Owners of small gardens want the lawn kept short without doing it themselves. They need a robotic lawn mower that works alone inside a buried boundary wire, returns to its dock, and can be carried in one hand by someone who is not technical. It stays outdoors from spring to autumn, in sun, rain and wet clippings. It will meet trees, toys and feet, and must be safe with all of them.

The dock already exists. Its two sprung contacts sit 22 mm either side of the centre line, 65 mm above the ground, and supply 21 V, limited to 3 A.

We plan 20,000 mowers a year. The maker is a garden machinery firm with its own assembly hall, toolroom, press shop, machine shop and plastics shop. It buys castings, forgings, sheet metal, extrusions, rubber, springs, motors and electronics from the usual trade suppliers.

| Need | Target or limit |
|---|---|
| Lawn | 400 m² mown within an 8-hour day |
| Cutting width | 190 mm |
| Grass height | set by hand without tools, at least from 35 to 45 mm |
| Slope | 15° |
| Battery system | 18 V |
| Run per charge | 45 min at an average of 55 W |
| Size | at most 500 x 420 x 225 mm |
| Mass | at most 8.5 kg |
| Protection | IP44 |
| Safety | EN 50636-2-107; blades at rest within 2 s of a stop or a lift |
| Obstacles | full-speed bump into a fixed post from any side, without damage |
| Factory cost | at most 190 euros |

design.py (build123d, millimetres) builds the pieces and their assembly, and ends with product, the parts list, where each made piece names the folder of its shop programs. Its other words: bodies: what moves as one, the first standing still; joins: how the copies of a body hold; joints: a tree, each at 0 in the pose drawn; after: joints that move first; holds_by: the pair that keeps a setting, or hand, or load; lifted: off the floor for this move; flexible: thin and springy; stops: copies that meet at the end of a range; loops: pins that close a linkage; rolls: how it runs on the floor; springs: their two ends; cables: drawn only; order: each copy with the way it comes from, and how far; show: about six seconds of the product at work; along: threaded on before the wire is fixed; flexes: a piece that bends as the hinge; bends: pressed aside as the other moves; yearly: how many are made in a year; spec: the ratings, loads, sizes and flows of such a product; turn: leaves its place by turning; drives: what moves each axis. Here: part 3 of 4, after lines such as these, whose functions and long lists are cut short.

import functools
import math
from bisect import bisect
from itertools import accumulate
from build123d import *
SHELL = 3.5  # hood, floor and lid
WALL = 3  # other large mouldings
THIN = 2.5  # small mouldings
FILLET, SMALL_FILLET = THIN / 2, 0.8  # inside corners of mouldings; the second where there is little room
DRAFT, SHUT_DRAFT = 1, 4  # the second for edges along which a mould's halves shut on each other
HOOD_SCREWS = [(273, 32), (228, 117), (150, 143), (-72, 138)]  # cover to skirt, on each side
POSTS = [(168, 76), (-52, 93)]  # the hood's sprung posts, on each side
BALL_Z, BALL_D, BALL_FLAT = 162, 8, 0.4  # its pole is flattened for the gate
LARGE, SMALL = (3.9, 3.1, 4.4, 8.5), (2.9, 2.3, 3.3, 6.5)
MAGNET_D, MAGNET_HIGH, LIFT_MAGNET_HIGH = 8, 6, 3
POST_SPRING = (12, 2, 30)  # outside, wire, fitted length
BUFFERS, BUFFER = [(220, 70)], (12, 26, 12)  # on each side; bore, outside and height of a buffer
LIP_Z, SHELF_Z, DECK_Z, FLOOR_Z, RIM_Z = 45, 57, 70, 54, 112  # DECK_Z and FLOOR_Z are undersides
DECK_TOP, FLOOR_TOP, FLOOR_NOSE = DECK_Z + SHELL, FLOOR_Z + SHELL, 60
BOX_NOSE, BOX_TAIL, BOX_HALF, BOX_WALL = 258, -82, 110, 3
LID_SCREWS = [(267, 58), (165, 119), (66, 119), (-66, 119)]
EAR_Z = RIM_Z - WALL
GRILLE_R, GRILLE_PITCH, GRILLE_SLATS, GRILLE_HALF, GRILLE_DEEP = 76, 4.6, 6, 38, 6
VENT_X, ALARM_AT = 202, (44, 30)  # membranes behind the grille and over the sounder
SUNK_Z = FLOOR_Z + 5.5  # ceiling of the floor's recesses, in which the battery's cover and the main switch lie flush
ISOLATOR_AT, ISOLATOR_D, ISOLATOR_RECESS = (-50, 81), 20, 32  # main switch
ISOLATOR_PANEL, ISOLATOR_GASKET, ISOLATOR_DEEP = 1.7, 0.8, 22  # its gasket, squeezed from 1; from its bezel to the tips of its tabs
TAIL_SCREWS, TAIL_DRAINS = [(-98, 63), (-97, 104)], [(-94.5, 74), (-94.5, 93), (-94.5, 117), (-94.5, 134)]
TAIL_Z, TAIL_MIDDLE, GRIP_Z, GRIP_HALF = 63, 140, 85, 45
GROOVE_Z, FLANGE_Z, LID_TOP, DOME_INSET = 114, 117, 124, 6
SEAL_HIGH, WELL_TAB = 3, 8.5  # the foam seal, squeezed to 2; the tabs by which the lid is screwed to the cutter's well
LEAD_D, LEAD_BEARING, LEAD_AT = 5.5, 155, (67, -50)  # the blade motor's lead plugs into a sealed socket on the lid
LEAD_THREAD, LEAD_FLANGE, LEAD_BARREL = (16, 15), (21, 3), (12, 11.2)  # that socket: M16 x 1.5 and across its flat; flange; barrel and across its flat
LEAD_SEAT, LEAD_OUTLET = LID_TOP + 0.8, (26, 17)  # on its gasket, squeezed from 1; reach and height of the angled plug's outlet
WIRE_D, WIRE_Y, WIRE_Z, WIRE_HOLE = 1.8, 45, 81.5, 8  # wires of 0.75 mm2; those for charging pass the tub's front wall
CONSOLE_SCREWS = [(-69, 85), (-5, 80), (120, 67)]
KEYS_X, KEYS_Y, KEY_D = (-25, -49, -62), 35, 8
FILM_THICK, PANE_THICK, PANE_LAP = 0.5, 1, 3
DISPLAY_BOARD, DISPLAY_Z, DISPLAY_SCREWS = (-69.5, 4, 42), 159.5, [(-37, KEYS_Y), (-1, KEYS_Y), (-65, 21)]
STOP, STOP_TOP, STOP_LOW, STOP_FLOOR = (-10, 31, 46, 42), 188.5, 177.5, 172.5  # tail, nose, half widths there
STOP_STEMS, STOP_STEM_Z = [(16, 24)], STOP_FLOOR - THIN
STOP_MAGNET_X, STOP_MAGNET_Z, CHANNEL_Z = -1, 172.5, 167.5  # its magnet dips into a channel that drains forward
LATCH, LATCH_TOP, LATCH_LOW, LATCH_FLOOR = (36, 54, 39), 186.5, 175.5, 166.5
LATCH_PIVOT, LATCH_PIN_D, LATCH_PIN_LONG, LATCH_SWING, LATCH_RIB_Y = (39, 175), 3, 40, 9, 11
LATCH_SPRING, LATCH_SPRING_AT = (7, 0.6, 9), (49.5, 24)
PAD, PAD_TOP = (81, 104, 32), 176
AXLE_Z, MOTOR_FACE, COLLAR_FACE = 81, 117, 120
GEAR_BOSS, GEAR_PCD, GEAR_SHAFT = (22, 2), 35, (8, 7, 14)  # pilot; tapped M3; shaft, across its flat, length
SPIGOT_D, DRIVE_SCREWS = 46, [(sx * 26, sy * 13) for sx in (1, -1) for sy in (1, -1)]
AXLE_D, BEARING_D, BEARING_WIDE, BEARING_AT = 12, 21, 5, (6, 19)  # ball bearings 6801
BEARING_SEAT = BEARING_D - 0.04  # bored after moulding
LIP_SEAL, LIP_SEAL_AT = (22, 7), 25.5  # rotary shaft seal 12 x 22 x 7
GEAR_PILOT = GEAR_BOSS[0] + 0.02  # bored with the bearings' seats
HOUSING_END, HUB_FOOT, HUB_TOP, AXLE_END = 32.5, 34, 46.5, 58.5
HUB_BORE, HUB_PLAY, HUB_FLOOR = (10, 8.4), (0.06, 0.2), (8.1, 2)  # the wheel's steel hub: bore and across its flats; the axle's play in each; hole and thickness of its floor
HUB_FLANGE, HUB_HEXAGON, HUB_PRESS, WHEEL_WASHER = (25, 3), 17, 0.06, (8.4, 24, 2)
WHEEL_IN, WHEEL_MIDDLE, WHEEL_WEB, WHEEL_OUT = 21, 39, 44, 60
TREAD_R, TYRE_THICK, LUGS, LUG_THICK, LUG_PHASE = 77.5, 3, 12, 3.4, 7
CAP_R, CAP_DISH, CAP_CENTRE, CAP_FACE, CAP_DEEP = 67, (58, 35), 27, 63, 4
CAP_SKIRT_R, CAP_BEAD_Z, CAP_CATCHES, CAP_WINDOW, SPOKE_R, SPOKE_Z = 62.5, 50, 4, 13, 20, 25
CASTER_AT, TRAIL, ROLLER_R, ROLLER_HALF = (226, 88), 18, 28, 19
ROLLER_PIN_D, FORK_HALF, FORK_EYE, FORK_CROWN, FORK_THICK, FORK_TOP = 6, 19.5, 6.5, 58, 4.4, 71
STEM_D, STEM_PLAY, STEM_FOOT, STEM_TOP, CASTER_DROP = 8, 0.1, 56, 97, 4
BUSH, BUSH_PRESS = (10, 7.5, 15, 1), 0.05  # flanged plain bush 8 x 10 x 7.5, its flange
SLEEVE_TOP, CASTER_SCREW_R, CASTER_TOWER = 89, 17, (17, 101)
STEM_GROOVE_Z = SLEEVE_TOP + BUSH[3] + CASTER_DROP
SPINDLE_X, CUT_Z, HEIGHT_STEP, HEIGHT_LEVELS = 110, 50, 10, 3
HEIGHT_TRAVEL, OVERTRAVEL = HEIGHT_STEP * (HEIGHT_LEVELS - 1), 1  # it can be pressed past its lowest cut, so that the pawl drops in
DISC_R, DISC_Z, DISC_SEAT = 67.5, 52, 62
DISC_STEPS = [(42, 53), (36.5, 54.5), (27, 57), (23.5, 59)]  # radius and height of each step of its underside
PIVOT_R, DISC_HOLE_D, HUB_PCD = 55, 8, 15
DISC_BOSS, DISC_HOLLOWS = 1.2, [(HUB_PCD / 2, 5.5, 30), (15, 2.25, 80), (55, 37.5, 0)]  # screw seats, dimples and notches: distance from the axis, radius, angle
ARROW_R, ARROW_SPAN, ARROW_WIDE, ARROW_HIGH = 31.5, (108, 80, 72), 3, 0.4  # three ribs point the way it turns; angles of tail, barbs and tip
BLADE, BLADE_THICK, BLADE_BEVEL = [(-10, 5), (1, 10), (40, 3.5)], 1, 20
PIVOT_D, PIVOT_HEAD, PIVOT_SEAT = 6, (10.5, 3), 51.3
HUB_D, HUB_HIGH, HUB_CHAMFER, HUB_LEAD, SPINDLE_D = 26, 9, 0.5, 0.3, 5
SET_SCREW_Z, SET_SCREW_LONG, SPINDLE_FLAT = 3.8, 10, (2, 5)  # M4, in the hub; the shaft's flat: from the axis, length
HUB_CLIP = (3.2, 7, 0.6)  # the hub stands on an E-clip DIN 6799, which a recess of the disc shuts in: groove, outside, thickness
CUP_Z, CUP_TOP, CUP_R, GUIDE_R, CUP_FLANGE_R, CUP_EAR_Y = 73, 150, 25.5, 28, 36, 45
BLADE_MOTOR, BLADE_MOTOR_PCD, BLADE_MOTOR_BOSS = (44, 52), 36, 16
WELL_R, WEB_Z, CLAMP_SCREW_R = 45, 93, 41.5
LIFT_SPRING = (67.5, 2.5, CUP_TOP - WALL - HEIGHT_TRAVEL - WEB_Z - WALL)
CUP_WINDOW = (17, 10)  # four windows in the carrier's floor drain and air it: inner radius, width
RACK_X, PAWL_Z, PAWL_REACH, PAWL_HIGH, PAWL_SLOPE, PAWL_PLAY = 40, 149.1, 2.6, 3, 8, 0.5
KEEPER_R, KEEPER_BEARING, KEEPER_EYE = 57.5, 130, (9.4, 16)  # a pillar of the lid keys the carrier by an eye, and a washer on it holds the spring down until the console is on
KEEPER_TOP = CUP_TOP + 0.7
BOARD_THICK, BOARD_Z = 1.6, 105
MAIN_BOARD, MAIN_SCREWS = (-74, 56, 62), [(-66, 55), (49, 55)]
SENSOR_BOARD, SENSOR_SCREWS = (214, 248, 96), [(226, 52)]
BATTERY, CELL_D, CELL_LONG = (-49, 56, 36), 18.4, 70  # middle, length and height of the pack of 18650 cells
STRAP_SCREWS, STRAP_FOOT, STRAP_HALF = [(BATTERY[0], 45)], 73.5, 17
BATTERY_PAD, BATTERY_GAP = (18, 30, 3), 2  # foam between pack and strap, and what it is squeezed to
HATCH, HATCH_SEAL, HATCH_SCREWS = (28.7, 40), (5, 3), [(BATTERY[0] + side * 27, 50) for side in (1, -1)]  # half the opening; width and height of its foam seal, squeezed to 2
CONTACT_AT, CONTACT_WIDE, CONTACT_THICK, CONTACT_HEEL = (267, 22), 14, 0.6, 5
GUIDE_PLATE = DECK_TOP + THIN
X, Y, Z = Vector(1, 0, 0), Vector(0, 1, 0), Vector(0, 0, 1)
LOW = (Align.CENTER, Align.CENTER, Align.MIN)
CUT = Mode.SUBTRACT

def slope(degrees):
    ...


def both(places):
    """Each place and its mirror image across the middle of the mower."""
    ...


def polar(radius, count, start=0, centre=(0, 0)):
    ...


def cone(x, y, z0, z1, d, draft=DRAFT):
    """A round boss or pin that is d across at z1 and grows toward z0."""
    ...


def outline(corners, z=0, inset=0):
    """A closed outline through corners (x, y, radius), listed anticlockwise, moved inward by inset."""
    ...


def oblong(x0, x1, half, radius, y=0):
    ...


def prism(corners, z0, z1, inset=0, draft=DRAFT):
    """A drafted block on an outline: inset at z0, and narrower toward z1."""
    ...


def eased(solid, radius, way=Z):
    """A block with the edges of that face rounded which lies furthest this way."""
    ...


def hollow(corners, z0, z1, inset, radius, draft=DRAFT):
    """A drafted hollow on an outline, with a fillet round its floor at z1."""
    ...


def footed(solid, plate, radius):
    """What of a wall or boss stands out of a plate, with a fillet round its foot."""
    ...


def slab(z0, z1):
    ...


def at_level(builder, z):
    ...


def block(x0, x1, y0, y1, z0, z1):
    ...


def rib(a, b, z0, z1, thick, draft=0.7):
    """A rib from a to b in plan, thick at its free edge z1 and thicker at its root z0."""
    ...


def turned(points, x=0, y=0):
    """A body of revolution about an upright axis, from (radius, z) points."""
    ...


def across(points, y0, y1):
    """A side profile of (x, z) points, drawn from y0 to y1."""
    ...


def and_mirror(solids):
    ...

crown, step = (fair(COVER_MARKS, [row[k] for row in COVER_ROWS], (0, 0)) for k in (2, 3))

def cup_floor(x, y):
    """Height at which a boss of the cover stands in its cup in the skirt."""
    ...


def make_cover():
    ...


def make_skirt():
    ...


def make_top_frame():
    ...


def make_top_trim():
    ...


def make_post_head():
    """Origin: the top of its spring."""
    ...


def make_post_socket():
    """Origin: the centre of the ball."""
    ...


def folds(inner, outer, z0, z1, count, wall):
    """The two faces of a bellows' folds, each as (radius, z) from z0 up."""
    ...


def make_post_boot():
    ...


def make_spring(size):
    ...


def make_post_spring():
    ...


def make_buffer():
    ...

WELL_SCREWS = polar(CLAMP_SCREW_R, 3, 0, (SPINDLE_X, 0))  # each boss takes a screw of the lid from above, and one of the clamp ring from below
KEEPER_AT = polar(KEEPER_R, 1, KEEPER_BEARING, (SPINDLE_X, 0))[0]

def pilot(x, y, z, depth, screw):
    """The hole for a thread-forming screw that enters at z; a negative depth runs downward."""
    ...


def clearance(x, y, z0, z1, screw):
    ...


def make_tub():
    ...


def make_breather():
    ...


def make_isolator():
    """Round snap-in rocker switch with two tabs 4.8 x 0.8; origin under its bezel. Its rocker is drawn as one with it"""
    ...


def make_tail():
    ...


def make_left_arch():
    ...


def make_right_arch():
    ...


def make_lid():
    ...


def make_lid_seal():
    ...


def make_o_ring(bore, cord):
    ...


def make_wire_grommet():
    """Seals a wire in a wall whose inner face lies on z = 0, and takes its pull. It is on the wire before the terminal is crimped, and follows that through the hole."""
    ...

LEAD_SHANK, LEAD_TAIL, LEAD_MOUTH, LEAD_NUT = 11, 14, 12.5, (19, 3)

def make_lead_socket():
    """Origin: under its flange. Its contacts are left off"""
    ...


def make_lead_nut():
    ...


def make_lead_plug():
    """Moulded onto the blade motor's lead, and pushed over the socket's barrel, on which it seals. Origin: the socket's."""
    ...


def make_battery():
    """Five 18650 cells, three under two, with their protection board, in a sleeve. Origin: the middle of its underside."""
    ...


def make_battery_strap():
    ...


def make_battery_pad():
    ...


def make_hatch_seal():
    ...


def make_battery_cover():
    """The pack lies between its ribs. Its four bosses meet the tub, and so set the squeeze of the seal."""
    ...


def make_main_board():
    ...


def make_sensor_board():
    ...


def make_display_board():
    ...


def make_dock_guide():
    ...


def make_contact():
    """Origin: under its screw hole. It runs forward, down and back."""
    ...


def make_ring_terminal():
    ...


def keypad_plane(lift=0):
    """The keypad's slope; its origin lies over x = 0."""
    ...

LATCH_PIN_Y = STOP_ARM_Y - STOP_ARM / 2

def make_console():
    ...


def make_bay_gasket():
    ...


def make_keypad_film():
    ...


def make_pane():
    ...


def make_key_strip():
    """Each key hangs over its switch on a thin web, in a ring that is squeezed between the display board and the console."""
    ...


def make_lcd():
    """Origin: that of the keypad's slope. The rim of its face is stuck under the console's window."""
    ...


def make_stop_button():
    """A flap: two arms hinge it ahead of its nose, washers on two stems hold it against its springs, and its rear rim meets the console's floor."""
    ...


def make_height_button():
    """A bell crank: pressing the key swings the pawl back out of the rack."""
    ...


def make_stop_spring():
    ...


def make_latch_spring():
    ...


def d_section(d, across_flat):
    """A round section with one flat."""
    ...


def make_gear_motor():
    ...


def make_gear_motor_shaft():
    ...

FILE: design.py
def make_bearing_housing():
    face, seat, seal = COLLAR_FACE - MOTOR_FACE, BEARING_SEAT / 2, LIP_SEAL[0] / 2 - 0.02
    inner, outer = BEARING_AT
    r, recess = SPIGOT_D / 2, GEAR_PCD / 2 + 3.7
    with BuildPart() as housing:
        with BuildSketch(Plane.XY.offset(face)):
            Circle(r + 3.5)
            RectangleRounded(2 * DRIVE_SCREWS[0][0] + 10, 2 * DRIVE_SCREWS[0][1] + 10, 5)
            Circle(recess, mode=CUT)
            with Locations(DRIVE_SCREWS):
                Circle(LARGE[2] / 2, mode=CUT)
        extrude(amount=WALL)
        bore = [(seal + 0.4, HOUSING_END), (seal + 0.02, HOUSING_END - 0.6), (seal - 0.06, LIP_SEAL_AT), (seat + 0.15, LIP_SEAL_AT), (seat, CLIP_Z), (seat, outer), (seat - 1.15, outer), (seat - 1.3, inner + BEARING_WIDE),
                (seat, inner + BEARING_WIDE), (seat, GEAR_BOSS[1] + 1), (GEAR_PILOT / 2, GEAR_BOSS[1] + 0.3), (GEAR_PILOT / 2, 0.3), (GEAR_PILOT / 2 + 0.3, 0)]
        add(turned([(r - 0.6, 0), (r - 0.1, 0.6), (r - 0.05, face + 1), (recess, face + 1), (recess, face), (13.8, face), (13.4, HOUSING_END), *bore]))
        add([rib(a, b, face - 1, 15, 1.8, 1) for a, b in zip(polar(13, 4, 45), polar(r - 1, 4, 45))])
        add(turned([(r + 0.2, face - 1), (r + 2.4, face - 1), (r + 2.4, face + 1.15), (r + 0.2, face + 1.15)]), mode=CUT)  # O-ring groove
        with PolarLocations(GEAR_PCD / 2, 4):
            Cylinder(1.7, 2 * face + 1, mode=CUT)
    return housing.part


AXLE_FOOT, CLIP_Z = BEARING_AT[0] - 2.5, BEARING_AT[1] + BEARING_WIDE
AXLE_COLLAR, CLIP_GROOVE, AXLE_THREAD = 14.5, (11.5, 1.1), 8  # DIN 471 12 x 1; M8
AXLE_SOCKET, SOCKET_PLAY, CHIP_ROOM = GEAR_SHAFT[2] - AXLE_FOOT + 1, 0.1, 5
AXLE_PILOT, AXLE_PILOT_X = GEAR_SHAFT[1], (GEAR_SHAFT[1] - GEAR_SHAFT[0]) / 2  # the largest drill that the socket holds, off the axis
AXLE_SHOULDER, AXLE_RELIEF, AXLE_PITCH = HUB_TOP - HUB_FLOOR[1] - 0.3, (6.2, 2), 1.25
AXLE_SEAT, AXLE_FLATS = (size - play for size, play in zip(HUB_BORE, HUB_PLAY))
SEAL_LEAD, SEAT_LEAD = (0.25, 0.7), (0.6, 1)  # lead-ins for the lip seal and for the hub: depth, length


def make_axle():
    r, (groove, wide), (relief, long) = AXLE_D / 2, CLIP_GROOVE, AXLE_RELIEF
    with BuildPart() as axle:
        add(turned([(0, AXLE_FOOT), (AXLE_COLLAR / 2, AXLE_FOOT), (AXLE_COLLAR / 2, BEARING_AT[0]), (r, BEARING_AT[0]), (r, CLIP_Z), (groove / 2, CLIP_Z), (groove / 2, CLIP_Z + wide), (r, CLIP_Z + wide),
                    (r, HUB_FOOT - SEAL_LEAD[1]), (r - SEAL_LEAD[0], HUB_FOOT), (AXLE_SEAT / 2, HUB_FOOT), (AXLE_SEAT / 2, AXLE_SHOULDER - SEAT_LEAD[1]), (AXLE_SEAT / 2 - SEAT_LEAD[0], AXLE_SHOULDER),
                    (relief / 2, AXLE_SHOULDER), (relief / 2, AXLE_SHOULDER + long), (AXLE_THREAD / 2, AXLE_SHOULDER + long),
                    (AXLE_THREAD / 2, AXLE_END - 0.8), (AXLE_THREAD / 2 - 0.8, AXLE_END), (0, AXLE_END)]))
        with Locations([(side * (AXLE_FLATS / 2 + 2), 0, HUB_FOOT) for side in (1, -1)]):
            Box(4, AXLE_D, HUB_TOP - HUB_FOOT, align=LOW, mode=CUT)
        extrude(d_section(GEAR_SHAFT[0] + SOCKET_PLAY, GEAR_SHAFT[1] + SOCKET_PLAY), AXLE_FOOT + AXLE_SOCKET, mode=CUT)
        floor = AXLE_FOOT + AXLE_SOCKET + CHIP_ROOM
        add(turned([(0, AXLE_FOOT), (AXLE_PILOT / 2, AXLE_FOOT), (AXLE_PILOT / 2, floor), (0, floor + AXLE_PILOT / 2 * slope(31))], AXLE_PILOT_X), mode=CUT)
    return axle.part


def make_wheel_hub():
    """The nut clamps it to the axle's shoulder, steel on steel. The wheel sits on its hexagon, between flange and washer. Origin: on that shoulder."""
    high = HUB_TOP - HUB_FOOT
    with BuildPart() as hub:
        Cylinder(HUB_FLANGE[0] / 2, HUB_FLANGE[1], align=LOW)
        with BuildSketch():
            RegularPolygon(HUB_HEXAGON / 2, 6, major_radius=False)
        extrude(amount=high)
        add(turned(wheel_hub_profile()), mode=Mode.INTERSECT)
        with BuildSketch():
            Circle(HUB_BORE[0] / 2)
            Rectangle(HUB_BORE[1], HUB_BORE[0] + 1, mode=Mode.INTERSECT)
        extrude(amount=high - HUB_FLOOR[1], mode=CUT)
        Cylinder(HUB_FLOOR[0] / 2, high, align=LOW, mode=CUT)
    return hub.part


def wheel_hub_profile():
    """The hub's outline round its corners, with their lead-in."""
    (flange, thick), high, corner = HUB_FLANGE, HUB_TOP - HUB_FOOT, HUB_HEXAGON / math.sqrt(3) + 0.01
    return [(0, 0), (flange / 2, 0), (flange / 2, thick), (corner, thick), (corner, high - 1), (HUB_HEXAGON / 2 - 0.3, high), (0, high)]


def make_ring(bore, outer, wide):
    with BuildPart() as ring:
        Cylinder(outer / 2, wide, align=LOW)
        Cylinder(bore / 2, wide, align=LOW, mode=CUT)
    return ring.part


def make_circlip():
    with BuildPart() as clip:
        with BuildSketch():
            with Locations((0, -0.35)):
                Circle(7.1)
            with Locations((2, 7), (-2, 7)):
                Circle(1.7)
            Circle(CLIP_GROOVE[0] / 2, mode=CUT)
            with Locations((0, 7)):
                Rectangle(1, 6, mode=CUT)
        extrude(amount=1)
    return clip.part


def make_lip_seal():
    r, (outer, wide) = AXLE_D / 2, LIP_SEAL
    with BuildPart() as seal:
        add(turned([(outer / 2, 0), (outer / 2, wide), (r, wide), (r + 1.3, wide - 2), (r, 2), (r + 1.6, 0.4), (r + 2.4, 1), (r + 2.2, wide - 2), (outer / 2 - 1.3, wide - 2), (outer / 2 - 1.3, 0)]))
    return seal.part


def tread(grown, z0=WHEEL_IN, lip=WHEEL_OUT):
    """The tyre's outer face as (radius, z), from the wheel's inner edge over the shoulder, grown outward."""
    shoulder = [(TREAD_R - 9 + (9 + grown) * math.cos(a), WHEEL_OUT - 12 + (12 + min(grown, 0)) * math.sin(a)) for a in (math.radians(k * 15) for k in range(7))]
    return [(TREAD_R + grown - 0.5, z0), (TREAD_R + grown + 0.2, WHEEL_MIDDLE), *shoulder]


def wheel_ring(grown, closing):
    """A ring under the tread's curve, closed through these points."""
    line = [(r, 0, z) for r, z in tread(grown)]
    corners = [line[-1], *((r, 0, z) for r, z in closing), *line[:3]]
    edges = [Edge.make_spline(line[2:]), *(Edge.make_line(a, b) for a, b in zip(corners, corners[1:]))]
    return Solid.revolve(Face(Wire(edges)), 360, Axis.Z)


@functools.cache
def wheel_rim():
    r, web = CAP_SKIRT_R, WHEEL_WEB - SHELL
    seat = [(r + 0.6, WHEEL_OUT - TYRE_THICK), (r + 0.1, WHEEL_OUT - TYRE_THICK - 2), (r - 0.03, WHEEL_WEB)]
    return wheel_ring(-TYRE_THICK, [*seat, (0, WHEEL_WEB), (0, web), (r + 2.8, web), (r + 3, WHEEL_OUT - 6), (TREAD_R - 9, WHEEL_OUT - 7.5), (TREAD_R - 7, WHEEL_OUT - 12), (TREAD_R - 6.6, WHEEL_IN)])


def cap_arcs(profile, angle, start=0):
    """A (radius, z) profile swept through this angle at each of the cap's catches."""
    arc = Solid.revolve(Face(Wire.make_polygon([(r, 0, z) for r, z in profile])), angle, Axis.Z)
    return [arc.rotate(Axis.Z, start - angle / 2 + k * 360 / CAP_CATCHES) for k in range(CAP_CATCHES)]


def cap_windows():
    """Windows through the wheel's web, under the ledges on which the cap's barbs catch."""
    r, low, high, start = CAP_SKIRT_R, WHEEL_WEB - SHELL - 1, CAP_BEAD_Z + 0.55, 180 / LUGS
    arcs = cap_arcs([(r - 1.7 - (high - low) * slope(SHUT_DRAFT), low), (r + 1, low), (r + 0.8, high), (r - 1.7, high)], 20, start)
    return [arc & rib(a, b, low - 1, high + 1, CAP_WINDOW, SHUT_DRAFT) for arc, a, b in zip(arcs, polar(r - 5, CAP_CATCHES, start), polar(r + 5, CAP_CATCHES, start))]


def make_wheel():
    root, seat = WHEEL_WEB - 1, HUB_FOOT + HUB_FLANGE[1]
    with BuildPart() as wheel:
        add(wheel_rim())
        fillet(at_level(wheel, WHEEL_WEB), FILLET)
        add([cone(0, 0, root, end, HUB_FLANGE[0] - 0.5) for end in (seat, HUB_TOP)])
        add(turned([(SPOKE_R - 1.3, root), (SPOKE_R - 1, SPOKE_Z - 1), (SPOKE_R + 1, SPOKE_Z - 1), (SPOKE_R + 1.3, root)]))
        add([rib(a, b, root, seat + 0.5, 2) for a, b in zip(polar(HUB_FLANGE[0] / 2 - 1, LUGS // 2), polar(SPOKE_R, LUGS // 2))])
        add([rib(a, b, root, SPOKE_Z, 2) for a, b in zip(polar(SPOKE_R, LUGS), polar(CAP_SKIRT_R + 1.5, LUGS))])
        add([rib(a, b, root, CAP_FACE - 9, 2) for a, b in zip(polar(15, LUGS, 180 / LUGS), polar(CAP_SKIRT_R - 5, LUGS, 180 / LUGS))])
        add(cap_windows(), mode=CUT)
        with BuildSketch():
            RegularPolygon((HUB_HEXAGON - HUB_PRESS) / 2, 6, major_radius=False)
        extrude(amount=WHEEL_OUT, mode=CUT)
    return wheel.part


def make_tyre():
    top = AXLE_Z - 0.02
    outer = [(TREAD_R - 2, WHEEL_MIDDLE), (top, WHEEL_MIDDLE), (top - 0.3, WHEEL_OUT - 12), (top - 3, WHEEL_OUT - 5), (TREAD_R - 6, WHEEL_OUT - 0.8), (TREAD_R - 6, WHEEL_OUT - 2.4), (TREAD_R - 2, WHEEL_OUT - 9)]
    inner = [(TREAD_R - 2, WHEEL_IN + 1), (top - 1.5, WHEEL_IN + 1), (top - 0.3, WHEEL_IN + 3), (top, WHEEL_MIDDLE), (TREAD_R - 2, WHEEL_MIDDLE)]
    with BuildPart() as tyre:
        add(wheel_ring(0, [(CAP_R + 0.5, WHEEL_OUT), (CAP_R + 0.5, WHEEL_IN)]))
        for row, start in ((outer, 0), (inner, 180 / LUGS)):
            lug = across(row, -LUG_THICK / 2, LUG_THICK / 2)
            add([lug.rotate(Axis.Z, start + k * 360 / LUGS) for k in range(LUGS)])
        add(wheel_ring(-TYRE_THICK, [(0, WHEEL_OUT - TYRE_THICK), (0, WHEEL_IN)]), mode=CUT)
    return tyre.part


def make_wheel_cap():
    """A bevelled rim, a dish, and a raised centre over the nut."""
    (outer, inner), r, sunk = CAP_DISH, CAP_SKIRT_R, CAP_FACE - CAP_DEEP
    face = [(0, CAP_FACE), (CAP_CENTRE, CAP_FACE), (inner, sunk), (outer, CAP_FACE - 0.4), (CAP_R, WHEEL_OUT), (CAP_R, WHEEL_OUT - TYRE_THICK)]
    skirt = [(r, WHEEL_OUT - TYRE_THICK), (r - 0.1, CAP_BEAD_Z - 1), (r - 0.5, CAP_BEAD_Z - 2), (r - 1.6, CAP_BEAD_Z - 2), (r - 1.9, WHEEL_OUT - 0.6)]
    with BuildPart() as cap:
        add(turned([*face, *skirt, (outer - 0.3, CAP_FACE - 3.2), (inner - 0.4, sunk - 2.9), (CAP_CENTRE - 0.6, CAP_FACE - 2.8), (0, CAP_FACE - 2.8)]))
        add(cap_arcs([(r - 0.5, CAP_BEAD_Z + 0.5), (r + 0.6, CAP_BEAD_Z + 0.5), (r + 0.6, CAP_BEAD_Z + 0.2), (r - 0.5, CAP_BEAD_Z - 1.9)], 9))
    return cap.part


# ---------------------------------------------------------------- casters
ROLLER_PIN_HALF, FORK_LEG = FORK_HALF + 5, FORK_CROWN - ROLLER_R


def fork_cheek():
    """The inner face of the right leg, with its draft; origin on the roller's axis."""
    return Plane((-TRAIL, -FORK_HALF, -FORK_LEG), x_dir=X, z_dir=(0, -1, slope(0.6)))


def make_fork():
    """Origin, as the stem's: under the crown."""
    with BuildPart() as fork:
        add(prism(oblong(-13, 13, FORK_HALF + 4.4, 2), 0, FORK_THICK))
        with BuildSketch(fork_cheek(), mode=Mode.PRIVATE) as leg:
            with BuildLine():
                top = FORK_LEG + 0.5
                Polyline(*polar(FORK_EYE, 1, 159), (TRAIL - 12.4, top), (TRAIL + 12.4, top), *polar(FORK_EYE, 1, -36))
                CenterArc((0, 0), FORK_EYE, 159, 165)
            make_face()
        eye = Solid.make_cylinder(FORK_EYE - 1, 2, Plane((-TRAIL, -ROLLER_PIN_HALF, -FORK_LEG), z_dir=Y))
        add(and_mirror([Solid.extrude(leg.sketch.face(), -Y * SHELL), eye, rib((0, 6), (0, FORK_HALF + 2), 1, FORK_THICK + 2, 2)]))
        add([cone(0, 0, 0, FORK_TOP - FORK_CROWN, STEM_D + 6), cone(0, 0, 0, STEM_FOOT - FORK_CROWN, STEM_D + 6.2)])
        add(turned(stem_profile()), mode=CUT)
        add(Solid.make_cylinder(ROLLER_PIN_D / 2 + 0.05, 80, Plane((-TRAIL, -40, -FORK_LEG), z_dir=Y)), mode=CUT)
    return fork.part


def make_roller_half():
    """Two are welded rim to rim; origin at the roller's centre, axis along z."""
    def crown(inset):
        r, half, turn = ROLLER_R - inset, ROLLER_HALF - inset, [math.radians(k * 15) for k in range(7)]
        line = Edge.make_spline([(12 + (r - 12) * math.cos(a) ** 0.85, 0, half * math.sin(a)) for a in turn[:-1]] + [(12, 0, half)], [Vector(-0.03, 0, 1), -X])
        corners = [line @ 1, (0, 0, half), (0, 0, 0), line @ 0]
        return Solid.revolve(Face(Wire([line, *(Edge.make_line(a, b) for a, b in zip(corners, corners[1:]))])), 360, Axis.Z)

    with BuildPart() as half:
        add(crown(0))
        add(crown(WALL), mode=CUT)
        add(cone(0, 0, ROLLER_HALF - 1, 0, ROLLER_PIN_D + 5))
        add(turned([(7.5, ROLLER_HALF + 1), (7.6, ROLLER_HALF - 0.8), (11, ROLLER_HALF - 0.8), (11.3, ROLLER_HALF + 1)]), mode=CUT)
        add(cone(0, 0, ROLLER_HALF + 1, -1, ROLLER_PIN_D + 0.2, 0.55), mode=CUT)
        for x, y in polar(ROLLER_R - 1.7, 4, 45):  # pins that locate it in the other half's holes
            add(cone(x, y, 0.5, -1.2, 1.3) if y > 0 else cone(x, y, -0.5, 1.5, 1.45), mode=Mode.ADD if y > 0 else CUT)
    return half.part


def make_roller_pin():
    """Clevis pin with a groove for an E-clip DIN 6799 4; origin in the middle of the fork."""
    r, half = ROLLER_PIN_D / 2, ROLLER_PIN_HALF
    with BuildPart() as pin:
        add(turned([(0, -half - 1.5), (4.5, -half - 1.5), (4.5, -half), (r, -half), (r, half + 0.1), (2, half + 0.1), (2, half + 0.85), (r, half + 0.85), (r, half + 2), (r - 0.5, half + 2.5), (0, half + 2.5)]))
    return pin.part


def make_e_clip(groove, outer, thick):
    with BuildPart() as clip:
        with BuildSketch():
            Circle(outer / 2)
            Circle(groove / 2, mode=CUT)
            with Locations((outer / 2, 0)):
                Rectangle(outer, groove * 0.85, mode=CUT)
        extrude(amount=thick)
    return clip.part


STEM_GROOVE, STEM_KEY = (7, 1), (7, 63, 2)  # for an E-clip DIN 6799 7; the groove that keys it in the fork: diameter, height, width


def stem_profile():
    r, (groove, wide), (key, key_z, key_wide) = (STEM_D - STEM_PLAY) / 2, STEM_GROOVE, STEM_KEY
    line = [(0, STEM_FOOT), (r, STEM_FOOT), (r, key_z), (key / 2, key_z), (key / 2, key_z + key_wide), (r, key_z + key_wide), (r, STEM_GROOVE_Z), (groove / 2, STEM_GROOVE_Z),
            (groove / 2, STEM_GROOVE_Z + wide), (r, STEM_GROOVE_Z + wide), (r, STEM_TOP - 0.4), (r - 0.4, STEM_TOP), (0, STEM_TOP)]
    return [(radius, z - FORK_CROWN) for radius, z in line]


def make_caster_stem():
    with BuildPart() as stem:
        add(turned(stem_profile()))
    return stem.part

def make_caster_sleeve():
    seat, r, deep = FORK_TOP + BUSH[3], (BUSH[0] - BUSH_PRESS) / 2, BUSH[1] - BUSH[3] + 0.2
    with BuildPart() as sleeve:
        with BuildSketch(Plane.XY.offset(DECK_Z - THIN)):
            Circle(13)
            SlotCenterToCenter(2 * CASTER_SCREW_R, 9)
            Circle(8.2, mode=CUT)
            with Locations((CASTER_SCREW_R, 0), (-CASTER_SCREW_R, 0)):
                Circle(SMALL[2] / 2, mode=CUT)
        extrude(amount=THIN)
        add(turned([(8.2, DECK_Z - 1), (10.1, DECK_Z - 1), (9.8, seat + THIN), (r + 2.6, seat + THIN), (r + 2.4, SLEEVE_TOP), (r + 0.3, SLEEVE_TOP), (r, SLEEVE_TOP - 0.5), (r, SLEEVE_TOP - deep), (r - 0.5, SLEEVE_TOP - deep), (r - 0.6, seat + deep), (r, seat + deep), (r, seat + 0.5), (r + 0.3, seat), (8.1, seat)]))
        tower = cone(0, 0, DECK_Z, CASTER_TOWER[1], CASTER_TOWER[0] - 0.2, 3) & cone(0, 0, seat, SLEEVE_TOP, 18.9, 0.55)
        add([rib(a, b, seat + 1, SLEEVE_TOP - 1, 2) & tower for a, b in zip(polar(r + 1.5, 6), polar(11, 6))])  # they bear in the tub's tower
    return sleeve.part


def make_bush():
    """Origin: under its flange, which lies at +z."""
    outer, length, flange, thick = BUSH
    with BuildPart() as bush:
        add(turned([(STEM_D / 2 + 0.04, thick - length), (outer / 2, thick - length), (outer / 2, 0), (flange / 2, 0), (flange / 2, thick), (STEM_D / 2 + 0.04, thick)]))
    return bush.part


def make_magnet(high):
    with BuildPart() as magnet:
        Cylinder(MAGNET_D / 2, high, align=LOW)
    return magnet.part


# ---------------------------------------------------------------- cutter; origin on the ground under the spindle
MOTOR_SEAT = CUP_Z + WALL


def make_carrier():
    under_flange = CUP_TOP - WALL
    with BuildPart() as carrier:
        with BuildSketch(Plane.XY.offset(under_flange)):
            Circle(CUP_FLANGE_R)
            SlotCenterToCenter(2 * CUP_EAR_Y, 9, rotation=90)
            with PolarLocations(KEEPER_R / 2, 1, KEEPER_BEARING):
                SlotCenterToCenter(KEEPER_R, KEEPER_EYE[1])
            with PolarLocations(KEEPER_R, 1, KEEPER_BEARING):
                SlotCenterToCenter(0.8, KEEPER_EYE[0], mode=CUT)
            with Locations(both([(0, CUP_EAR_Y)])):
                Circle(SMALL[2] / 2, mode=CUT)
        extrude(amount=WALL)
        add(cone(0, 0, CUP_TOP, CUP_Z - 5, 2 * CUP_R - 0.15, 0.55))
        fillet(carrier.edges(Select.NEW), FILLET)
        add([rib(a, b, CUP_TOP - 1, WEB_Z, 1.8, 0.55) for a, b in zip(polar(CUP_R - 0.5, 6), polar(GUIDE_R - 0.15, 6))])  # they slide in the tub
        add([cone(0, 0, CUP_TOP + 1, MOTOR_SEAT, 2 * (CUP_R - THIN), 0.55), eased(cone(0, 0, CUP_Z - 8, CUP_Z, 2 * (CUP_R - THIN)), SMALL_FILLET)], mode=CUT)  # motor's room; labyrinth
        add([cone(0, 0, CUP_Z - 1, MOTOR_SEAT + 1, BLADE_MOTOR_BOSS + 0.1, 0), *(cone(x, y, CUP_Z - 1, MOTOR_SEAT + 1, 3.4, 0) for x, y in polar(BLADE_MOTOR_PCD / 2, 4, 45))], mode=CUT)
        window = prism(oblong(CUP_WINDOW[0], CUP_R, CUP_WINDOW[1] / 2, 1.5), CUP_Z - 1, MOTOR_SEAT + 1, 0, 0) & cone(0, 0, CUP_Z - 2, MOTOR_SEAT + 2, 2 * (CUP_R - THIN), 0)
        add([lead_way(), *(window.rotate(Axis.Z, 90 * k) for k in range(4))], mode=CUT)
    return carrier.part


def lead_way():
    """The way out of the carrier for the blade motor's lead."""
    return block(CUP_R - 6, CUP_FLANGE_R + 8, -LEAD_D / 2 - 0.2, LEAD_D / 2 + 0.2, CUP_TOP - WALL, CUP_TOP + WALL).rotate(Axis.Z, LEAD_BEARING)


RACK_ENDS = (PAWL_Z - 3.1, PAWL_Z + HEIGHT_TRAVEL + 2)


def make_height_pad():
    """Closes the carrier, and carries the pad for the hand and the rack. A notch's floor follows the pawl's swing; its roof is square, so that no jolt drives the cutter down."""
    top, pad = CUP_TOP + WALL, [(x - SPINDLE_X, y, r) for x, y, r in oblong(*PAD, 3)]
    rack, knob = RACK_X - SPINDLE_X, prism(pad, top - 1, PAD_TOP, 0.04, 0.55)
    with BuildPart() as cap:
        with BuildSketch(Plane.XY.offset(CUP_TOP)):
            Circle(CUP_FLANGE_R)
            SlotCenterToCenter(2 * CUP_EAR_Y, 9, rotation=90)
            add(Face(outline(pad)))
            Polygon((rack + 10, 5), (rack + 10, -5), (-30, -15), (-30, 15), align=None)  # flange of the rack's arm
        extrude(amount=WALL)
        add([knob, *(cone(x, y, CUP_TOP + 1, CUP_TOP + 10, SMALL[3]) for x, y in both([(0, CUP_EAR_Y)]))])
        add(footed(knob, slab(0, top), SMALL_FILLET) & cone(0, 0, top, PAD_TOP, 2 * CUP_FLANGE_R - 1))
        add(hollow(pad, CUP_TOP - 1, PAD_TOP - THIN, THIN, FILLET, 0.55), mode=CUT)
        low, high = RACK_ENDS
        arm = across([(rack, low), (-CUP_FLANGE_R - 1, low), (-CUP_FLANGE_R - 0.8, CUP_TOP), (2 - CUP_FLANGE_R, CUP_TOP), (2 - CUP_FLANGE_R, top - 0.3), (rack + 10, top - 0.3), (rack + 8, high), (rack, high)], -3, 3)
        add([arm & rib((rack - 5, 0), (0, 0), top - 0.5, z, 4 - 2 * abs(z - top + 0.5) * slope(0.7)) for z in (low, high)])
        for z in (PAWL_Z + k * HEIGHT_STEP for k in range(HEIGHT_LEVELS)):
            floor = [(rack + PAWL_REACH + out, z + out * slope(PAWL_SLOPE)) for out in (-PAWL_REACH - 1, 0.1)]
            add(across([*floor, (floor[1][0], z + PAWL_HIGH + PAWL_PLAY), (floor[0][0], z + PAWL_HIGH + PAWL_PLAY + 0.06)], -3, 3), mode=CUT)
        add([lead_way(), *(pilot(x, y, CUP_TOP, 8, SMALL) for x, y in both([(0, CUP_EAR_Y)]))], mode=CUT)
        for k in range(HEIGHT_LEVELS):  # a tick for each cutting height
            add(block(pad[1][0] - 5 - 2.5 * (k + 1), pad[1][0] - 5, (k - 1) * 20 - 0.8, (k - 1) * 20 + 0.8, PAD_TOP - 0.4, PAD_TOP + 1), mode=CUT)
    return cap.part


def make_lift_spring():
    return make_spring(LIFT_SPRING)


BELLOWS_FLANGE, BELLOWS_FOOT, BELLOWS_CUFF = 1.5, CUP_Z + 3 - HEIGHT_TRAVEL, CUP_R - 0.6  # its cuff is stretched over the carrier
BELLOWS_FOLDS = (GUIDE_R + 0.8, GUIDE_R + 5.8, BELLOWS_FOOT + 1.2, WEB_Z - BELLOWS_FLANGE - 2.5, 3, 0.9)  # they fold up under the clamp ring


def make_bellows():
    foot, head = BELLOWS_FOOT, WEB_Z - BELLOWS_FLANGE
    inside, outside = folds(*BELLOWS_FOLDS)
    with BuildPart() as bellows:
        add(turned([(BELLOWS_CUFF, foot - 6), (CUP_R + 1.6, foot - 6), (CUP_R + 1.6, foot), (outside[0][0], foot), *outside, (outside[0][0], head), (CLAMP_SCREW_R - 3.5, head), (CLAMP_SCREW_R - 3.5, WEB_Z + 0.2),
                    (inside[0][0], WEB_Z + 0.2), *inside[::-1], (BELLOWS_CUFF, foot + 1.2)]))
    return bellows.part


def make_cable_tie():
    """Drawn closed round the bellows' cuff, with its tail cut off."""
    r = CUP_R + 1.4
    with BuildPart() as tie:
        Cylinder(r + 1.2, 3.6)
        with Locations((r + 2.3, 0)):
            Box(4.6, 6.4, 6.2)
        Cylinder(r, 7, mode=CUT)
    return tie.part


def make_clamp_ring():
    head, screws = WEB_Z - BELLOWS_FLANGE, polar(CLAMP_SCREW_R, 3)
    with BuildPart() as ring:
        add(turned([(GUIDE_R + 7.3, head - 2), (WELL_R - 0.4, head - 2), (WELL_R - 0.5, WEB_Z - SMALL_FILLET), (WELL_R - 0.5 - SMALL_FILLET, WEB_Z), (CLAMP_SCREW_R - 3, WEB_Z), (CLAMP_SCREW_R - 3, head), (GUIDE_R + 7.3, head)]))
        add([clearance(x, y, head - 3, WEB_Z + 1, SMALL) for x, y in screws + polar(CLAMP_SCREW_R, 3, 60)], mode=CUT)
    return ring.part


def make_blade_motor():
    (d, length), z = BLADE_MOTOR, MOTOR_SEAT
    with BuildPart() as motor:
        add(turned([(SPINDLE_D / 2 + 0.1, z - 2), (BLADE_MOTOR_BOSS / 2, z - 2), (BLADE_MOTOR_BOSS / 2, z), (d / 2, z), (d / 2, z + length - 2), (d / 2 - 2, z + length), (8, z + length), (8, z + length + 2),
                    (0, z + length + 2), (0, z + 20), (SPINDLE_D / 2 + 0.1, z + 20)]))
        add([cone(x, y, z - 1, z + 7, 3, 0) for x, y in polar(BLADE_MOTOR_PCD / 2, 4, 45)], mode=CUT)
    return motor.part


def make_blade_motor_shaft():
    with BuildPart() as shaft:
        add(cone(0, 0, DISC_STEPS[-1][1], MOTOR_SEAT + 20, SPINDLE_D - 0.02, 0))
        chamfer(shaft.edges().group_by(Axis.Z)[0], 0.4)
        with Locations((0, SPINDLE_FLAT[0] + SPINDLE_D / 2, DISC_SEAT + SET_SCREW_Z)):
            Box(SPINDLE_D, SPINDLE_D, SPINDLE_FLAT[1], mode=CUT)
        low = DISC_SEAT - HUB_CLIP[2] - 0.05
        add(turned([(HUB_CLIP[0] / 2, low), (SPINDLE_D, low), (SPINDLE_D, DISC_SEAT), (HUB_CLIP[0] / 2, DISC_SEAT)]), mode=CUT)
    return shaft.part


def make_hub():
    with BuildPart() as hub:
        Cylinder(HUB_D / 2, HUB_HIGH, align=LOW)
        chamfer(hub.edges().filter_by(GeomType.CIRCLE), HUB_CHAMFER)
        Cylinder(SPINDLE_D / 2, HUB_HIGH, align=LOW, mode=CUT)
        chamfer(hub.edges().filter_by(GeomType.CIRCLE).sort_by(SortBy.RADIUS)[:2], HUB_LEAD)
        with PolarLocations(HUB_PCD / 2, 3, 30):
            Cylinder(2, HUB_HIGH, align=LOW, mode=CUT)
        with Locations(Location((0, 0, SET_SCREW_Z), (-90, 0, 0))):
            Cylinder(2, HUB_D, align=LOW, mode=CUT)
    return hub.part


INSERT_D, INSERT_LONG = 5, 6


def make_insert():
    with BuildPart() as insert:
        add(turned([(2, 0), (INSERT_D / 2, 0), (INSERT_D / 2, -INSERT_LONG), (2, -INSERT_LONG)]))
    return insert.part


def arrow():
    (tail, barbs, tip), half = ARROW_SPAN, ARROW_WIDE / 2

    def at(out, angle):
        return polar(ARROW_R + out, 1, angle)[0]

    with BuildSketch(Plane.XY.offset(DISC_STEPS[1][1] - ARROW_HIGH), mode=Mode.PRIVATE) as plan:
        with BuildLine():
            for out in (half, -half):
                CenterArc((0, 0), ARROW_R + out, barbs, tail - barbs)
            Line(at(half, tail), at(-half, tail))
            Polyline(at(half, barbs), at(2 * half, barbs), at(0, tip), at(-2 * half, barbs), at(-half, barbs))
        make_face()
    return Solid.extrude(plan.sketch.face(), Z * 2 * ARROW_HIGH)


def make_disc():
    underside, topside, z = [(DISC_R, DISC_Z + 1), (DISC_R - 1, DISC_Z)], [], DISC_Z
    for r, step in DISC_STEPS:
        underside += [(r + 0.3, z), (r, step)]
        topside += [(r + WALL, z + WALL), (r + WALL - 0.4, step + WALL)]
        z = step
    bore = SPINDLE_D / 2 + 0.05
    with BuildPart() as disc:
        add(turned([*underside, (bore, z), (bore, DISC_SEAT), *topside[::-1], (DISC_R - 2.2, DISC_Z + WALL), (DISC_R - 2, DISC_Z + 5), (DISC_R - 0.1, DISC_Z + 5)]))
        add(turned([(20.3, DISC_SEAT - 1), (22.3, DISC_SEAT - 1), (22.1, CUP_Z - 3), (20.5, CUP_Z - 3)]))  # labyrinth
        add([cone(x, y, DISC_Z + 1, PIVOT_SEAT + INSERT_LONG + 3.5, 10) for x, y in polar(PIVOT_R, 3)] + [cone(x, y, DISC_Z + 1, PIVOT_SEAT, 10, 10) for x, y in polar(PIVOT_R, 3)])
        with BuildSketch(Plane.XY.offset(z)):  # three-lobed boss round the screws
            Circle(DISC_STEPS[-1][0] + 1)
            Circle(HUB_PCD / 2 + 0.5, mode=CUT)
            for at, radius, angle in DISC_HOLLOWS:
                with PolarLocations(at, 3, angle):
                    Circle(radius, mode=CUT)
        extrude(amount=-DISC_BOSS)
        add([arrow().rotate(Axis.Z, 120 * k) for k in range(3)])
        add(cone(0, 0, DISC_SEAT + 1, DISC_SEAT - HUB_CLIP[2] - 0.2, HUB_CLIP[1] + 0.4, 0), mode=CUT)
        add([cone(x, y, PIVOT_SEAT - 1, PIVOT_SEAT + INSERT_LONG + 1.5, INSERT_D - 0.08, 0) for x, y in polar(PIVOT_R, 3)], mode=CUT)
        add([cone(x, y, DISC_Z - 1, DISC_Z + WALL + 1, DISC_HOLE_D, 0) for x, y in polar(PIVOT_R + 3, 3, 60)], mode=CUT)
        add([cone(x, y, z - 1, DISC_SEAT + 1, 4.4, 0) for x, y in polar(HUB_PCD / 2, 3, 30)], mode=CUT)
    return disc.part


def blade_outline():
    return [(x, -y, 1) for x, y in BLADE] + [(x, y, 1) for x, y in BLADE[::-1]]


def make_blade():
    """Origin: its pivot, on the underside. Both long edges are bevelled from below."""
    run = BLADE_THICK / slope(BLADE_BEVEL)
    with BuildPart() as blade:
        with BuildSketch():
            add(Face(outline(blade_outline())))
            Circle(PIVOT_D / 2 + 0.15, mode=CUT)
        extrude(amount=BLADE_THICK)
        a, b = Vector(*BLADE[1]), Vector(*BLADE[2])
        along = (b - a).normalized()
        inward, start = along.cross(Z), a - along * 15
        wedge = Wire.make_polygon([start + Z * BLADE_THICK, start + inward * 2 * run - Z * BLADE_THICK, start - inward - Z * BLADE_THICK, start - inward + Z * BLADE_THICK])
        add(and_mirror([Solid.extrude(Face(wedge), along * 60)]), mode=CUT)
    return blade.part


PIVOT_SHOULDER, PIVOT_THREAD, PIVOT_PITCH, PIVOT_RELIEF, PIVOT_CROSS = 1.5, 6.5, 0.7, (3, 1.2), (5.6, 1.2, 2)


def cross_recess():
    arm, wide = PIVOT_CROSS[0] / 2, PIVOT_CROSS[1] / 2
    return [(c * x - s * y, s * x + c * y) for c, s in ((1, 0), (0, 1), (-1, 0), (0, -1)) for x, y in ((arm, -wide), (arm, wide), (wide, wide))]


def make_blade_screw():
    """Shoulder screw M4 with a cross recess; origin under its head, as a standard screw's."""
    (d, high), end, run_out = PIVOT_HEAD, -PIVOT_SHOULDER - PIVOT_THREAD, -PIVOT_SHOULDER - PIVOT_RELIEF[1]
    with BuildPart() as screw:
        add(turned([(0, end), (1.5, end), (2, end + 0.5), (2, run_out), (PIVOT_RELIEF[0] / 2, run_out), (PIVOT_RELIEF[0] / 2, -PIVOT_SHOULDER), (PIVOT_D / 2, -PIVOT_SHOULDER), (PIVOT_D / 2, 0), (d / 2, 0), (d / 2, high - 1.4), (d / 2 - 1.6, high), (0, high)]))
        with BuildSketch(Plane.XY.offset(high)):
            Polygon(*cross_recess(), align=None)
        extrude(amount=-PIVOT_CROSS[2], mode=CUT)
    return screw.part


# ---------------------------------------------------------------- standard parts
def make_screw(d, length, head, high, point):
    with BuildPart() as screw:
        add(turned([(0, -length), (d * (0.1 if point > 1 else 0.38), -length), (d / 2, point - length), (d / 2, 0), (head / 2, 0), (head / 2, high * 0.5), (head * 0.33, high), (0, high)]))
        with BuildSketch(Plane.XY.offset(high)):
            RegularPolygon(d * 0.36, 6)
        extrude(amount=-high * 0.6, mode=CUT)
    return screw.part


def make_set_screw():
    """ISO 4026 M4; origin on its top face."""
    with BuildPart() as screw:
        add(turned([(0, -SET_SCREW_LONG), (1.5, -SET_SCREW_LONG), (2, 0.5 - SET_SCREW_LONG), (2, 0), (0, 0)]))
        with BuildSketch():
            RegularPolygon(1, 6, major_radius=False)
        extrude(amount=-2.5, mode=CUT)
    return screw.part


def make_lock_nut():
    """ISO 7040 M8"""
    with BuildPart() as nut:
        with BuildSketch():
            RegularPolygon(6.5, 6, major_radius=False)
        extrude(amount=6.8)
        add(turned([(0, 6.8), (6.1, 6.8), (5.2, 9.2), (0, 9.2)]))
        Cylinder(4, 9.2, align=LOW, mode=CUT)
    return nut.part


def make_latch_pin():
    """ISO 8742: the buttons turn on its plain end. The burrs of its three grooves, which bite into the console, are left off"""
    with BuildPart() as pin:
        Cylinder(LATCH_PIN_D / 2, LATCH_PIN_LONG, align=LOW)
        chamfer(pin.edges().filter_by(GeomType.CIRCLE), 0.3)
        with Locations((0, 0, LATCH_PIN_LONG / 2)), PolarLocations(LATCH_PIN_D / 2, 3):
            Box(0.6, 0.3, LATCH_PIN_LONG / 3, mode=CUT)
    return pin.part


# ---------------------------------------------------------------- places
SIDES = (1, -1)  # left, right
FLIP = Rot(180, 0, 0)
HOME = Location()
DRIVES = [Location((0, side * MOTOR_FACE, AXLE_Z), (-90 * side, 0, 0)) for side in SIDES]
WHEELS = [drive * Rot(0, 0, -side * LUG_PHASE) for drive, side in zip(DRIVES, SIDES)]
CASTERS = [Pos(x, y, 0) for x, y in both([CASTER_AT])]
ROLLERS = [caster * Location((-TRAIL, 0, ROLLER_R), (90 * side, 0, 0)) for caster, side in zip(CASTERS, SIDES)]
CUTTER, CARRIER = Pos(SPINDLE_X, 0, 0), Pos(SPINDLE_X, 0, -HEIGHT_TRAVEL)
PIVOTS = [CARRIER * Rot(0, 0, k * 120) * Pos(PIVOT_R, 0, 0) for k in range(3)]
POST_TOP = LID_TOP + POST_SPRING[2]
FLANGE_TOP = COLLAR_FACE - MOTOR_FACE + WALL
CONTACT_TOP, M3_WASHER = GUIDE_PLATE + CONTACT_THICK, 0.5
WIRE_X = BOX_NOSE - BOX_WALL - (RIM_Z - WIRE_Z) * slope(0.55)
ISOLATOR = Pos(*ISOLATOR_AT, SUNK_Z - ISOLATOR_GASKET)

if __name__ == "__main__":
    large, long = make_screw(3.9, 13, 7.4, 3.2, 3.1), make_screw(3.9, 16, 7.4, 3.2, 3.1)
    small, medium, slim = (make_screw(2.9, length, 5.5, 2.4, 2.3) for length in (9.5, 13, 16))
    m3_washer, breather = make_ring(3.2, 7, M3_WASHER), make_breather()
    motor_screw, disc_screw = make_screw(3, 8, 5.6, 2.4, 0.4), make_screw(4, 10, 7.6, 2.2, 0.5)
    gear_motor, gear_shaft, housing, axle = make_gear_motor(), make_gear_motor_shaft(), make_bearing_housing(), make_axle()
    outer_ring, inner_ring = make_ring(15.4, BEARING_D, BEARING_WIDE), make_ring(AXLE_D, 14.9, BEARING_WIDE)
    circlip, lip_seal, housing_seal = make_circlip(), make_lip_seal(), make_o_ring(47, 1.5)
    wheel_hub, wheel, tyre, cap, wheel_washer, nut = make_wheel_hub(), make_wheel(), make_tyre(), make_wheel_cap(), make_ring(*WHEEL_WASHER), make_lock_nut()
    fork, roller, pin, stem, sleeve, bush = make_fork(), make_roller_half(), make_roller_pin(), make_caster_stem(), make_caster_sleeve(), make_bush()
    pin_clip, stem_clip = make_e_clip(4, 9, 0.7), make_e_clip(STEM_GROOVE[0], 14, 0.9)
    magnet, lift_magnet = make_magnet(MAGNET_HIGH), make_magnet(LIFT_MAGNET_HIGH)
    blade, blade_screw, insert = make_blade(), make_blade_screw(), make_insert()
    contact, terminal, wire_grommet, keys = make_contact(), make_ring_terminal(), make_wire_grommet(), make_key_strip()
    stop_spring, stop_washer, latch_pin = make_stop_spring(), make_ring(3.2, 9, 0.8), make_latch_pin()
    post_spring, post_head, post_boot, post_socket, buffer = make_post_spring(), make_post_head(), make_post_boot(), make_post_socket(), make_buffer()
    assembly = Compound(children=[
        HOME * make_tub(),  # Tub-1
        *[Pos(at) * breather for at in ((VENT_X, 0, DECK_Z + GRILLE_DEEP + THIN), (*ALARM_AT, LID_TOP))],  # Breather
        ISOLATOR * FLIP * make_isolator(),  # Main switch-1
        ISOLATOR * make_ring(ISOLATOR_D, 23, 1),  # Switch gasket-1
        HOME * make_tail(),  # Tail-1
        *[Pos(x, y, TAIL_Z - THIN) * FLIP * large for x, y in both(TAIL_SCREWS)],  # Tail screw
        *[drive * gear_motor for drive in DRIVES],  # Gear motor
        *[place * gear_shaft for place in WHEELS],  # Gear motor shaft
        *[drive * housing for drive in DRIVES],  # Bearing housing
        *[drive * Pos(0, 0, COLLAR_FACE - MOTOR_FACE + 0.57) * housing_seal for drive in DRIVES],  # Housing seal
        *[drive * Pos(x, y, COLLAR_FACE - MOTOR_FACE) * m3_washer for drive in DRIVES for x, y in polar(GEAR_PCD / 2, 4)],  # Sealing washer
        *[drive * Pos(x, y, COLLAR_FACE - MOTOR_FACE + M3_WASHER) * motor_screw for drive in DRIVES for x, y in polar(GEAR_PCD / 2, 4)],  # Gear motor screw
        *[drive * Pos(x, y, FLANGE_TOP) * large for drive in DRIVES for x, y in DRIVE_SCREWS],  # Housing screw
        *[drive * Pos(0, 0, z) * outer_ring for drive in DRIVES for z in BEARING_AT],  # Bearing outer ring
        *[drive * Pos(0, 0, z) * inner_ring for drive in DRIVES for z in BEARING_AT],  # Bearing inner ring
        *[place * axle for place in WHEELS],  # Axle
        *[place * Pos(0, 0, CLIP_Z + 0.05) * circlip for place in WHEELS],  # Circlip
        *[drive * Pos(0, 0, LIP_SEAL_AT) * lip_seal for drive in DRIVES],  # Lip seal
        *[place * Pos(0, 0, HUB_FOOT) * wheel_hub for place in WHEELS],  # Wheel hub
        *[place * wheel for place in WHEELS],  # Wheel
        *[place * tyre for place in WHEELS],  # Tyre
        *[place * Pos(0, 0, HUB_TOP) * wheel_washer for place in WHEELS],  # Wheel washer
        *[place * Pos(0, 0, HUB_TOP + WHEEL_WASHER[2]) * nut for place in WHEELS],  # Wheel nut
        *[place * Rot(0, 0, 180 / LUGS) * cap for place in WHEELS],  # Wheel cap
        *[place * Pos(0, 0, FORK_CROWN) * fork for place in CASTERS],  # Caster fork
        *[place * Pos(0, 0, FORK_CROWN) * stem for place in CASTERS],  # Caster stem
        *[place * sleeve for place in CASTERS],  # Caster sleeve
        *[place * seat * bush for place in CASTERS for seat in (Pos(0, 0, FORK_TOP + BUSH[3]) * FLIP, Pos(0, 0, SLEEVE_TOP))],  # Caster bush
        *[place * Pos(0, 0, STEM_GROOVE_Z) * stem_clip for place in CASTERS],  # Stem clip
        *[place * Pos(0, 0, STEM_TOP) * lift_magnet for place in CASTERS],  # Lift magnet
        *[place * Pos(side * CASTER_SCREW_R, 0, DECK_Z - THIN) * FLIP * small for place in CASTERS for side in SIDES],  # Caster screw
        *[place * turn * roller for place in ROLLERS for turn in (HOME, FLIP)],  # Roller half
        *[place * pin for place in ROLLERS],  # Roller pin
        *[place * Pos(0, 0, ROLLER_PIN_HALF + 0.12) * pin_clip for place in ROLLERS],  # Pin clip
        HOME * make_dock_guide(),  # Dock guide-1
        *[Pos(x, y, GUIDE_PLATE) * contact for x, y in both([CONTACT_AT])],  # Charging contact
        *[Location((x, y, CONTACT_TOP), (0, 0, math.copysign(90, y))) * terminal for x, y in both([CONTACT_AT])],  # Ring terminal
        *[Pos(x, y, CONTACT_TOP + 0.8) * m3_washer for x, y in both([CONTACT_AT])],  # Wave washer
        *[Pos(x, y, CONTACT_TOP + 0.8 + M3_WASHER) * medium for x, y in both([CONTACT_AT])],  # Contact screw
        *[Location((WIRE_X, side * WIRE_Y, WIRE_Z), (0, -90, 0)) * wire_grommet for side in SIDES],  # Wire grommet
        Pos(BATTERY[0], 0, FLOOR_TOP) * make_battery(),  # Battery-1
        HOME * make_battery_strap(),  # Battery strap-1
        *[Pos(x, y, STRAP_FOOT + THIN) * large for x, y in both(STRAP_SCREWS)],  # Strap screw
        Pos(BATTERY[0], 0, FLOOR_TOP + BATTERY[2] + BATTERY_GAP - BATTERY_PAD[2]) * make_battery_pad(),  # Battery pad-1
        HOME * make_battery_cover(),  # Battery cover-1
        Pos(0, 0, FLOOR_TOP) * make_hatch_seal(),  # Hatch seal-1
        *[Pos(x, y, SUNK_Z - WALL) * FLIP * small for x, y in both(HATCH_SCREWS)],  # Hatch screw
        Pos(0, 0, BOARD_Z) * make_main_board(),  # Main board-1
        Pos(0, 0, BOARD_Z) * make_sensor_board(),  # Sensor board-1
        *[Pos(x, y, BOARD_Z + BOARD_THICK) * small for x, y in both(MAIN_SCREWS + SENSOR_SCREWS)],  # Board screw
        HOME * make_lid(),  # Lid-1
        Pos(0, 0, GROOVE_Z - SEAL_HIGH) * make_lid_seal(),  # Lid seal-1
        CUTTER * Pos(0, 0, (RIM_Z + GROOVE_Z) / 2) * make_o_ring(90, 2.5),  # Well seal-1
        Pos(*LEAD_AT, LEAD_SEAT) * make_lead_socket(),  # Lead socket-1
        Pos(*LEAD_AT, LID_TOP) * make_ring(LEAD_THREAD[0], LEAD_FLANGE[0], 1),  # Socket gasket-1
        Pos(*LEAD_AT, LID_TOP - SHELL - LEAD_NUT[1]) * make_lead_nut(),  # Socket nut-1
        *[Pos(x, y, LID_TOP) * buffer for x, y in both(BUFFERS)],  # Buffer
        *[Pos(x, y, EAR_Z + WELL_TAB) * slim for x, y in WELL_SCREWS],  # Well screw
        HOME * make_left_arch(),  # Left arch-1
        HOME * make_right_arch(),  # Right arch-1
        *[Pos(x, y, RIM_Z) * large for x, y in both(LID_SCREWS[:2])],  # Lid screw
        *[Pos(x, y, RIM_Z + WALL) * long for x, y in both(LID_SCREWS[2:])],  # Arch screw
        CUTTER * Pos(0, 0, WEB_Z + WALL) * make_lift_spring(),  # Lift spring-1
        CARRIER * make_carrier(),  # Carrier-1
        CARRIER * make_blade_motor(),  # Blade motor-1
        CARRIER * make_blade_motor_shaft(),  # Blade motor shaft-1
        *[CARRIER * Pos(x, y, CUP_Z) * FLIP * motor_screw for x, y in polar(BLADE_MOTOR_PCD / 2, 4, 45)],  # Blade motor screw
        CARRIER * Pos(0, 0, DISC_SEAT) * make_hub(),  # Hub-1
        CARRIER * Location((0, SPINDLE_FLAT[0] + SET_SCREW_LONG, DISC_SEAT + SET_SCREW_Z), (-90, 0, 0)) * make_set_screw(),  # Hub screw-1
        CARRIER * Pos(0, 0, DISC_SEAT - HUB_CLIP[2] - 0.02) * make_e_clip(*HUB_CLIP),  # Hub clip-1
        CARRIER * make_height_pad(),  # Height pad-1
        *[CARRIER * Pos(x, y, CUP_TOP - WALL) * FLIP * small for x, y in both([(0, CUP_EAR_Y)])],  # Pad screw
        Pos(*KEEPER_AT, KEEPER_TOP) * make_ring(4.3, 12, 1),  # Keeper washer-1
        Pos(*KEEPER_AT, KEEPER_TOP + 1) * large,  # Keeper screw-1
        Pos(*LEAD_AT, LEAD_SEAT) * make_lead_plug(),  # Lead plug-1
        CUTTER * make_bellows(),  # Bellows-1
        CUTTER * Pos(0, 0, BELLOWS_FOOT - 3.2) * make_cable_tie(),  # Bellows tie-1
        CUTTER * make_clamp_ring(),  # Clamp ring-1
        *[CUTTER * Pos(x, y, WEB_Z - BELLOWS_FLANGE - 2) * FLIP * small for x, y in polar(CLAMP_SCREW_R, 3)],  # Clamp screw
        CARRIER * make_disc(),  # Disc-1
        *[place * Pos(0, 0, PIVOT_SEAT) * FLIP * insert for place in PIVOTS],  # Blade insert
        *[CARRIER * Pos(x, y, DISC_STEPS[-1][1]) * FLIP * disc_screw for x, y in polar(HUB_PCD / 2, 3, 30)],  # Disc screw
        *[place * Pos(0, 0, CUT_Z) * blade for place in PIVOTS],  # Blade
        *[place * Pos(0, 0, PIVOT_SEAT - PIVOT_SHOULDER) * FLIP * blade_screw for place in PIVOTS],  # Blade screw
        Pos(0, 0, LID_TOP) * make_bay_gasket(),  # Bay gasket-1
        HOME * make_console(),  # Console-1
        *[Pos(x, y, LID_TOP + WALL) * large for x, y in both(CONSOLE_SCREWS)],  # Console screw
        Location(keypad_plane(-PANE_THICK)) * make_pane(),  # Pane-1
        Location(keypad_plane()) * make_keypad_film(),  # Keypad film-1
        *[Pos(0, side * KEYS_Y, 0) * keys for side in SIDES],  # Key strip
        Pos(0, 0, DISPLAY_Z) * make_display_board(),  # Display board-1
        Location(keypad_plane(-THIN * keypad_plane().z_dir.Z)) * make_lcd(),  # LCD-1
        *[Pos(x, y, DISPLAY_Z) * FLIP * small for x, y in both(DISPLAY_SCREWS)],  # Display screw
        HOME * make_stop_button(),  # Stop button-1
        Pos(STOP_MAGNET_X, 0, STOP_MAGNET_Z) * magnet,  # Stop magnet-1
        *[Pos(x, y, STOP_FLOOR) * stop_spring for x, y in both(STOP_STEMS)],  # Stop spring
        *[Pos(x, y, STOP_STEM_Z) * FLIP * stop_washer for x, y in both(STOP_STEMS)],  # Stop washer
        *[Pos(x, y, STOP_STEM_Z - 0.8) * FLIP * small for x, y in both(STOP_STEMS)],  # Stop screw
        HOME * make_height_button(),  # Height button-1
        Pos(*LATCH_SPRING_AT, LATCH_FLOOR) * make_latch_spring(),  # Latch spring-1
        *[Location((LATCH_PIVOT[0], side * LATCH_PIN_Y, LATCH_PIVOT[1]), (-90 * side, 0, 0)) * latch_pin for side in SIDES],  # Latch pin
        *[Pos(x, y, LID_TOP) * post_spring for x, y in both(POSTS)],  # Post spring
        *[Pos(x, y, LID_TOP) * post_boot for x, y in both(POSTS)],  # Post boot

        *[Pos(x, y, POST_TOP) * post_head for x, y in both(POSTS)],  # Post head
        *[Pos(x, y, BALL_Z) * post_socket for x, y in both(POSTS)],  # Post socket
        HOME * make_cover(),  # Cover-1
        HOME * make_skirt(),  # Skirt-1
        *[Pos(x, side * y, cup_floor(x, y) - THIN) * FLIP * small for x, y in HOOD_SCREWS for side in SIDES],  # Hood screw
        HOME * make_top_frame(),  # Top frame-1
        HOME * make_top_trim(),  # Top trim-1
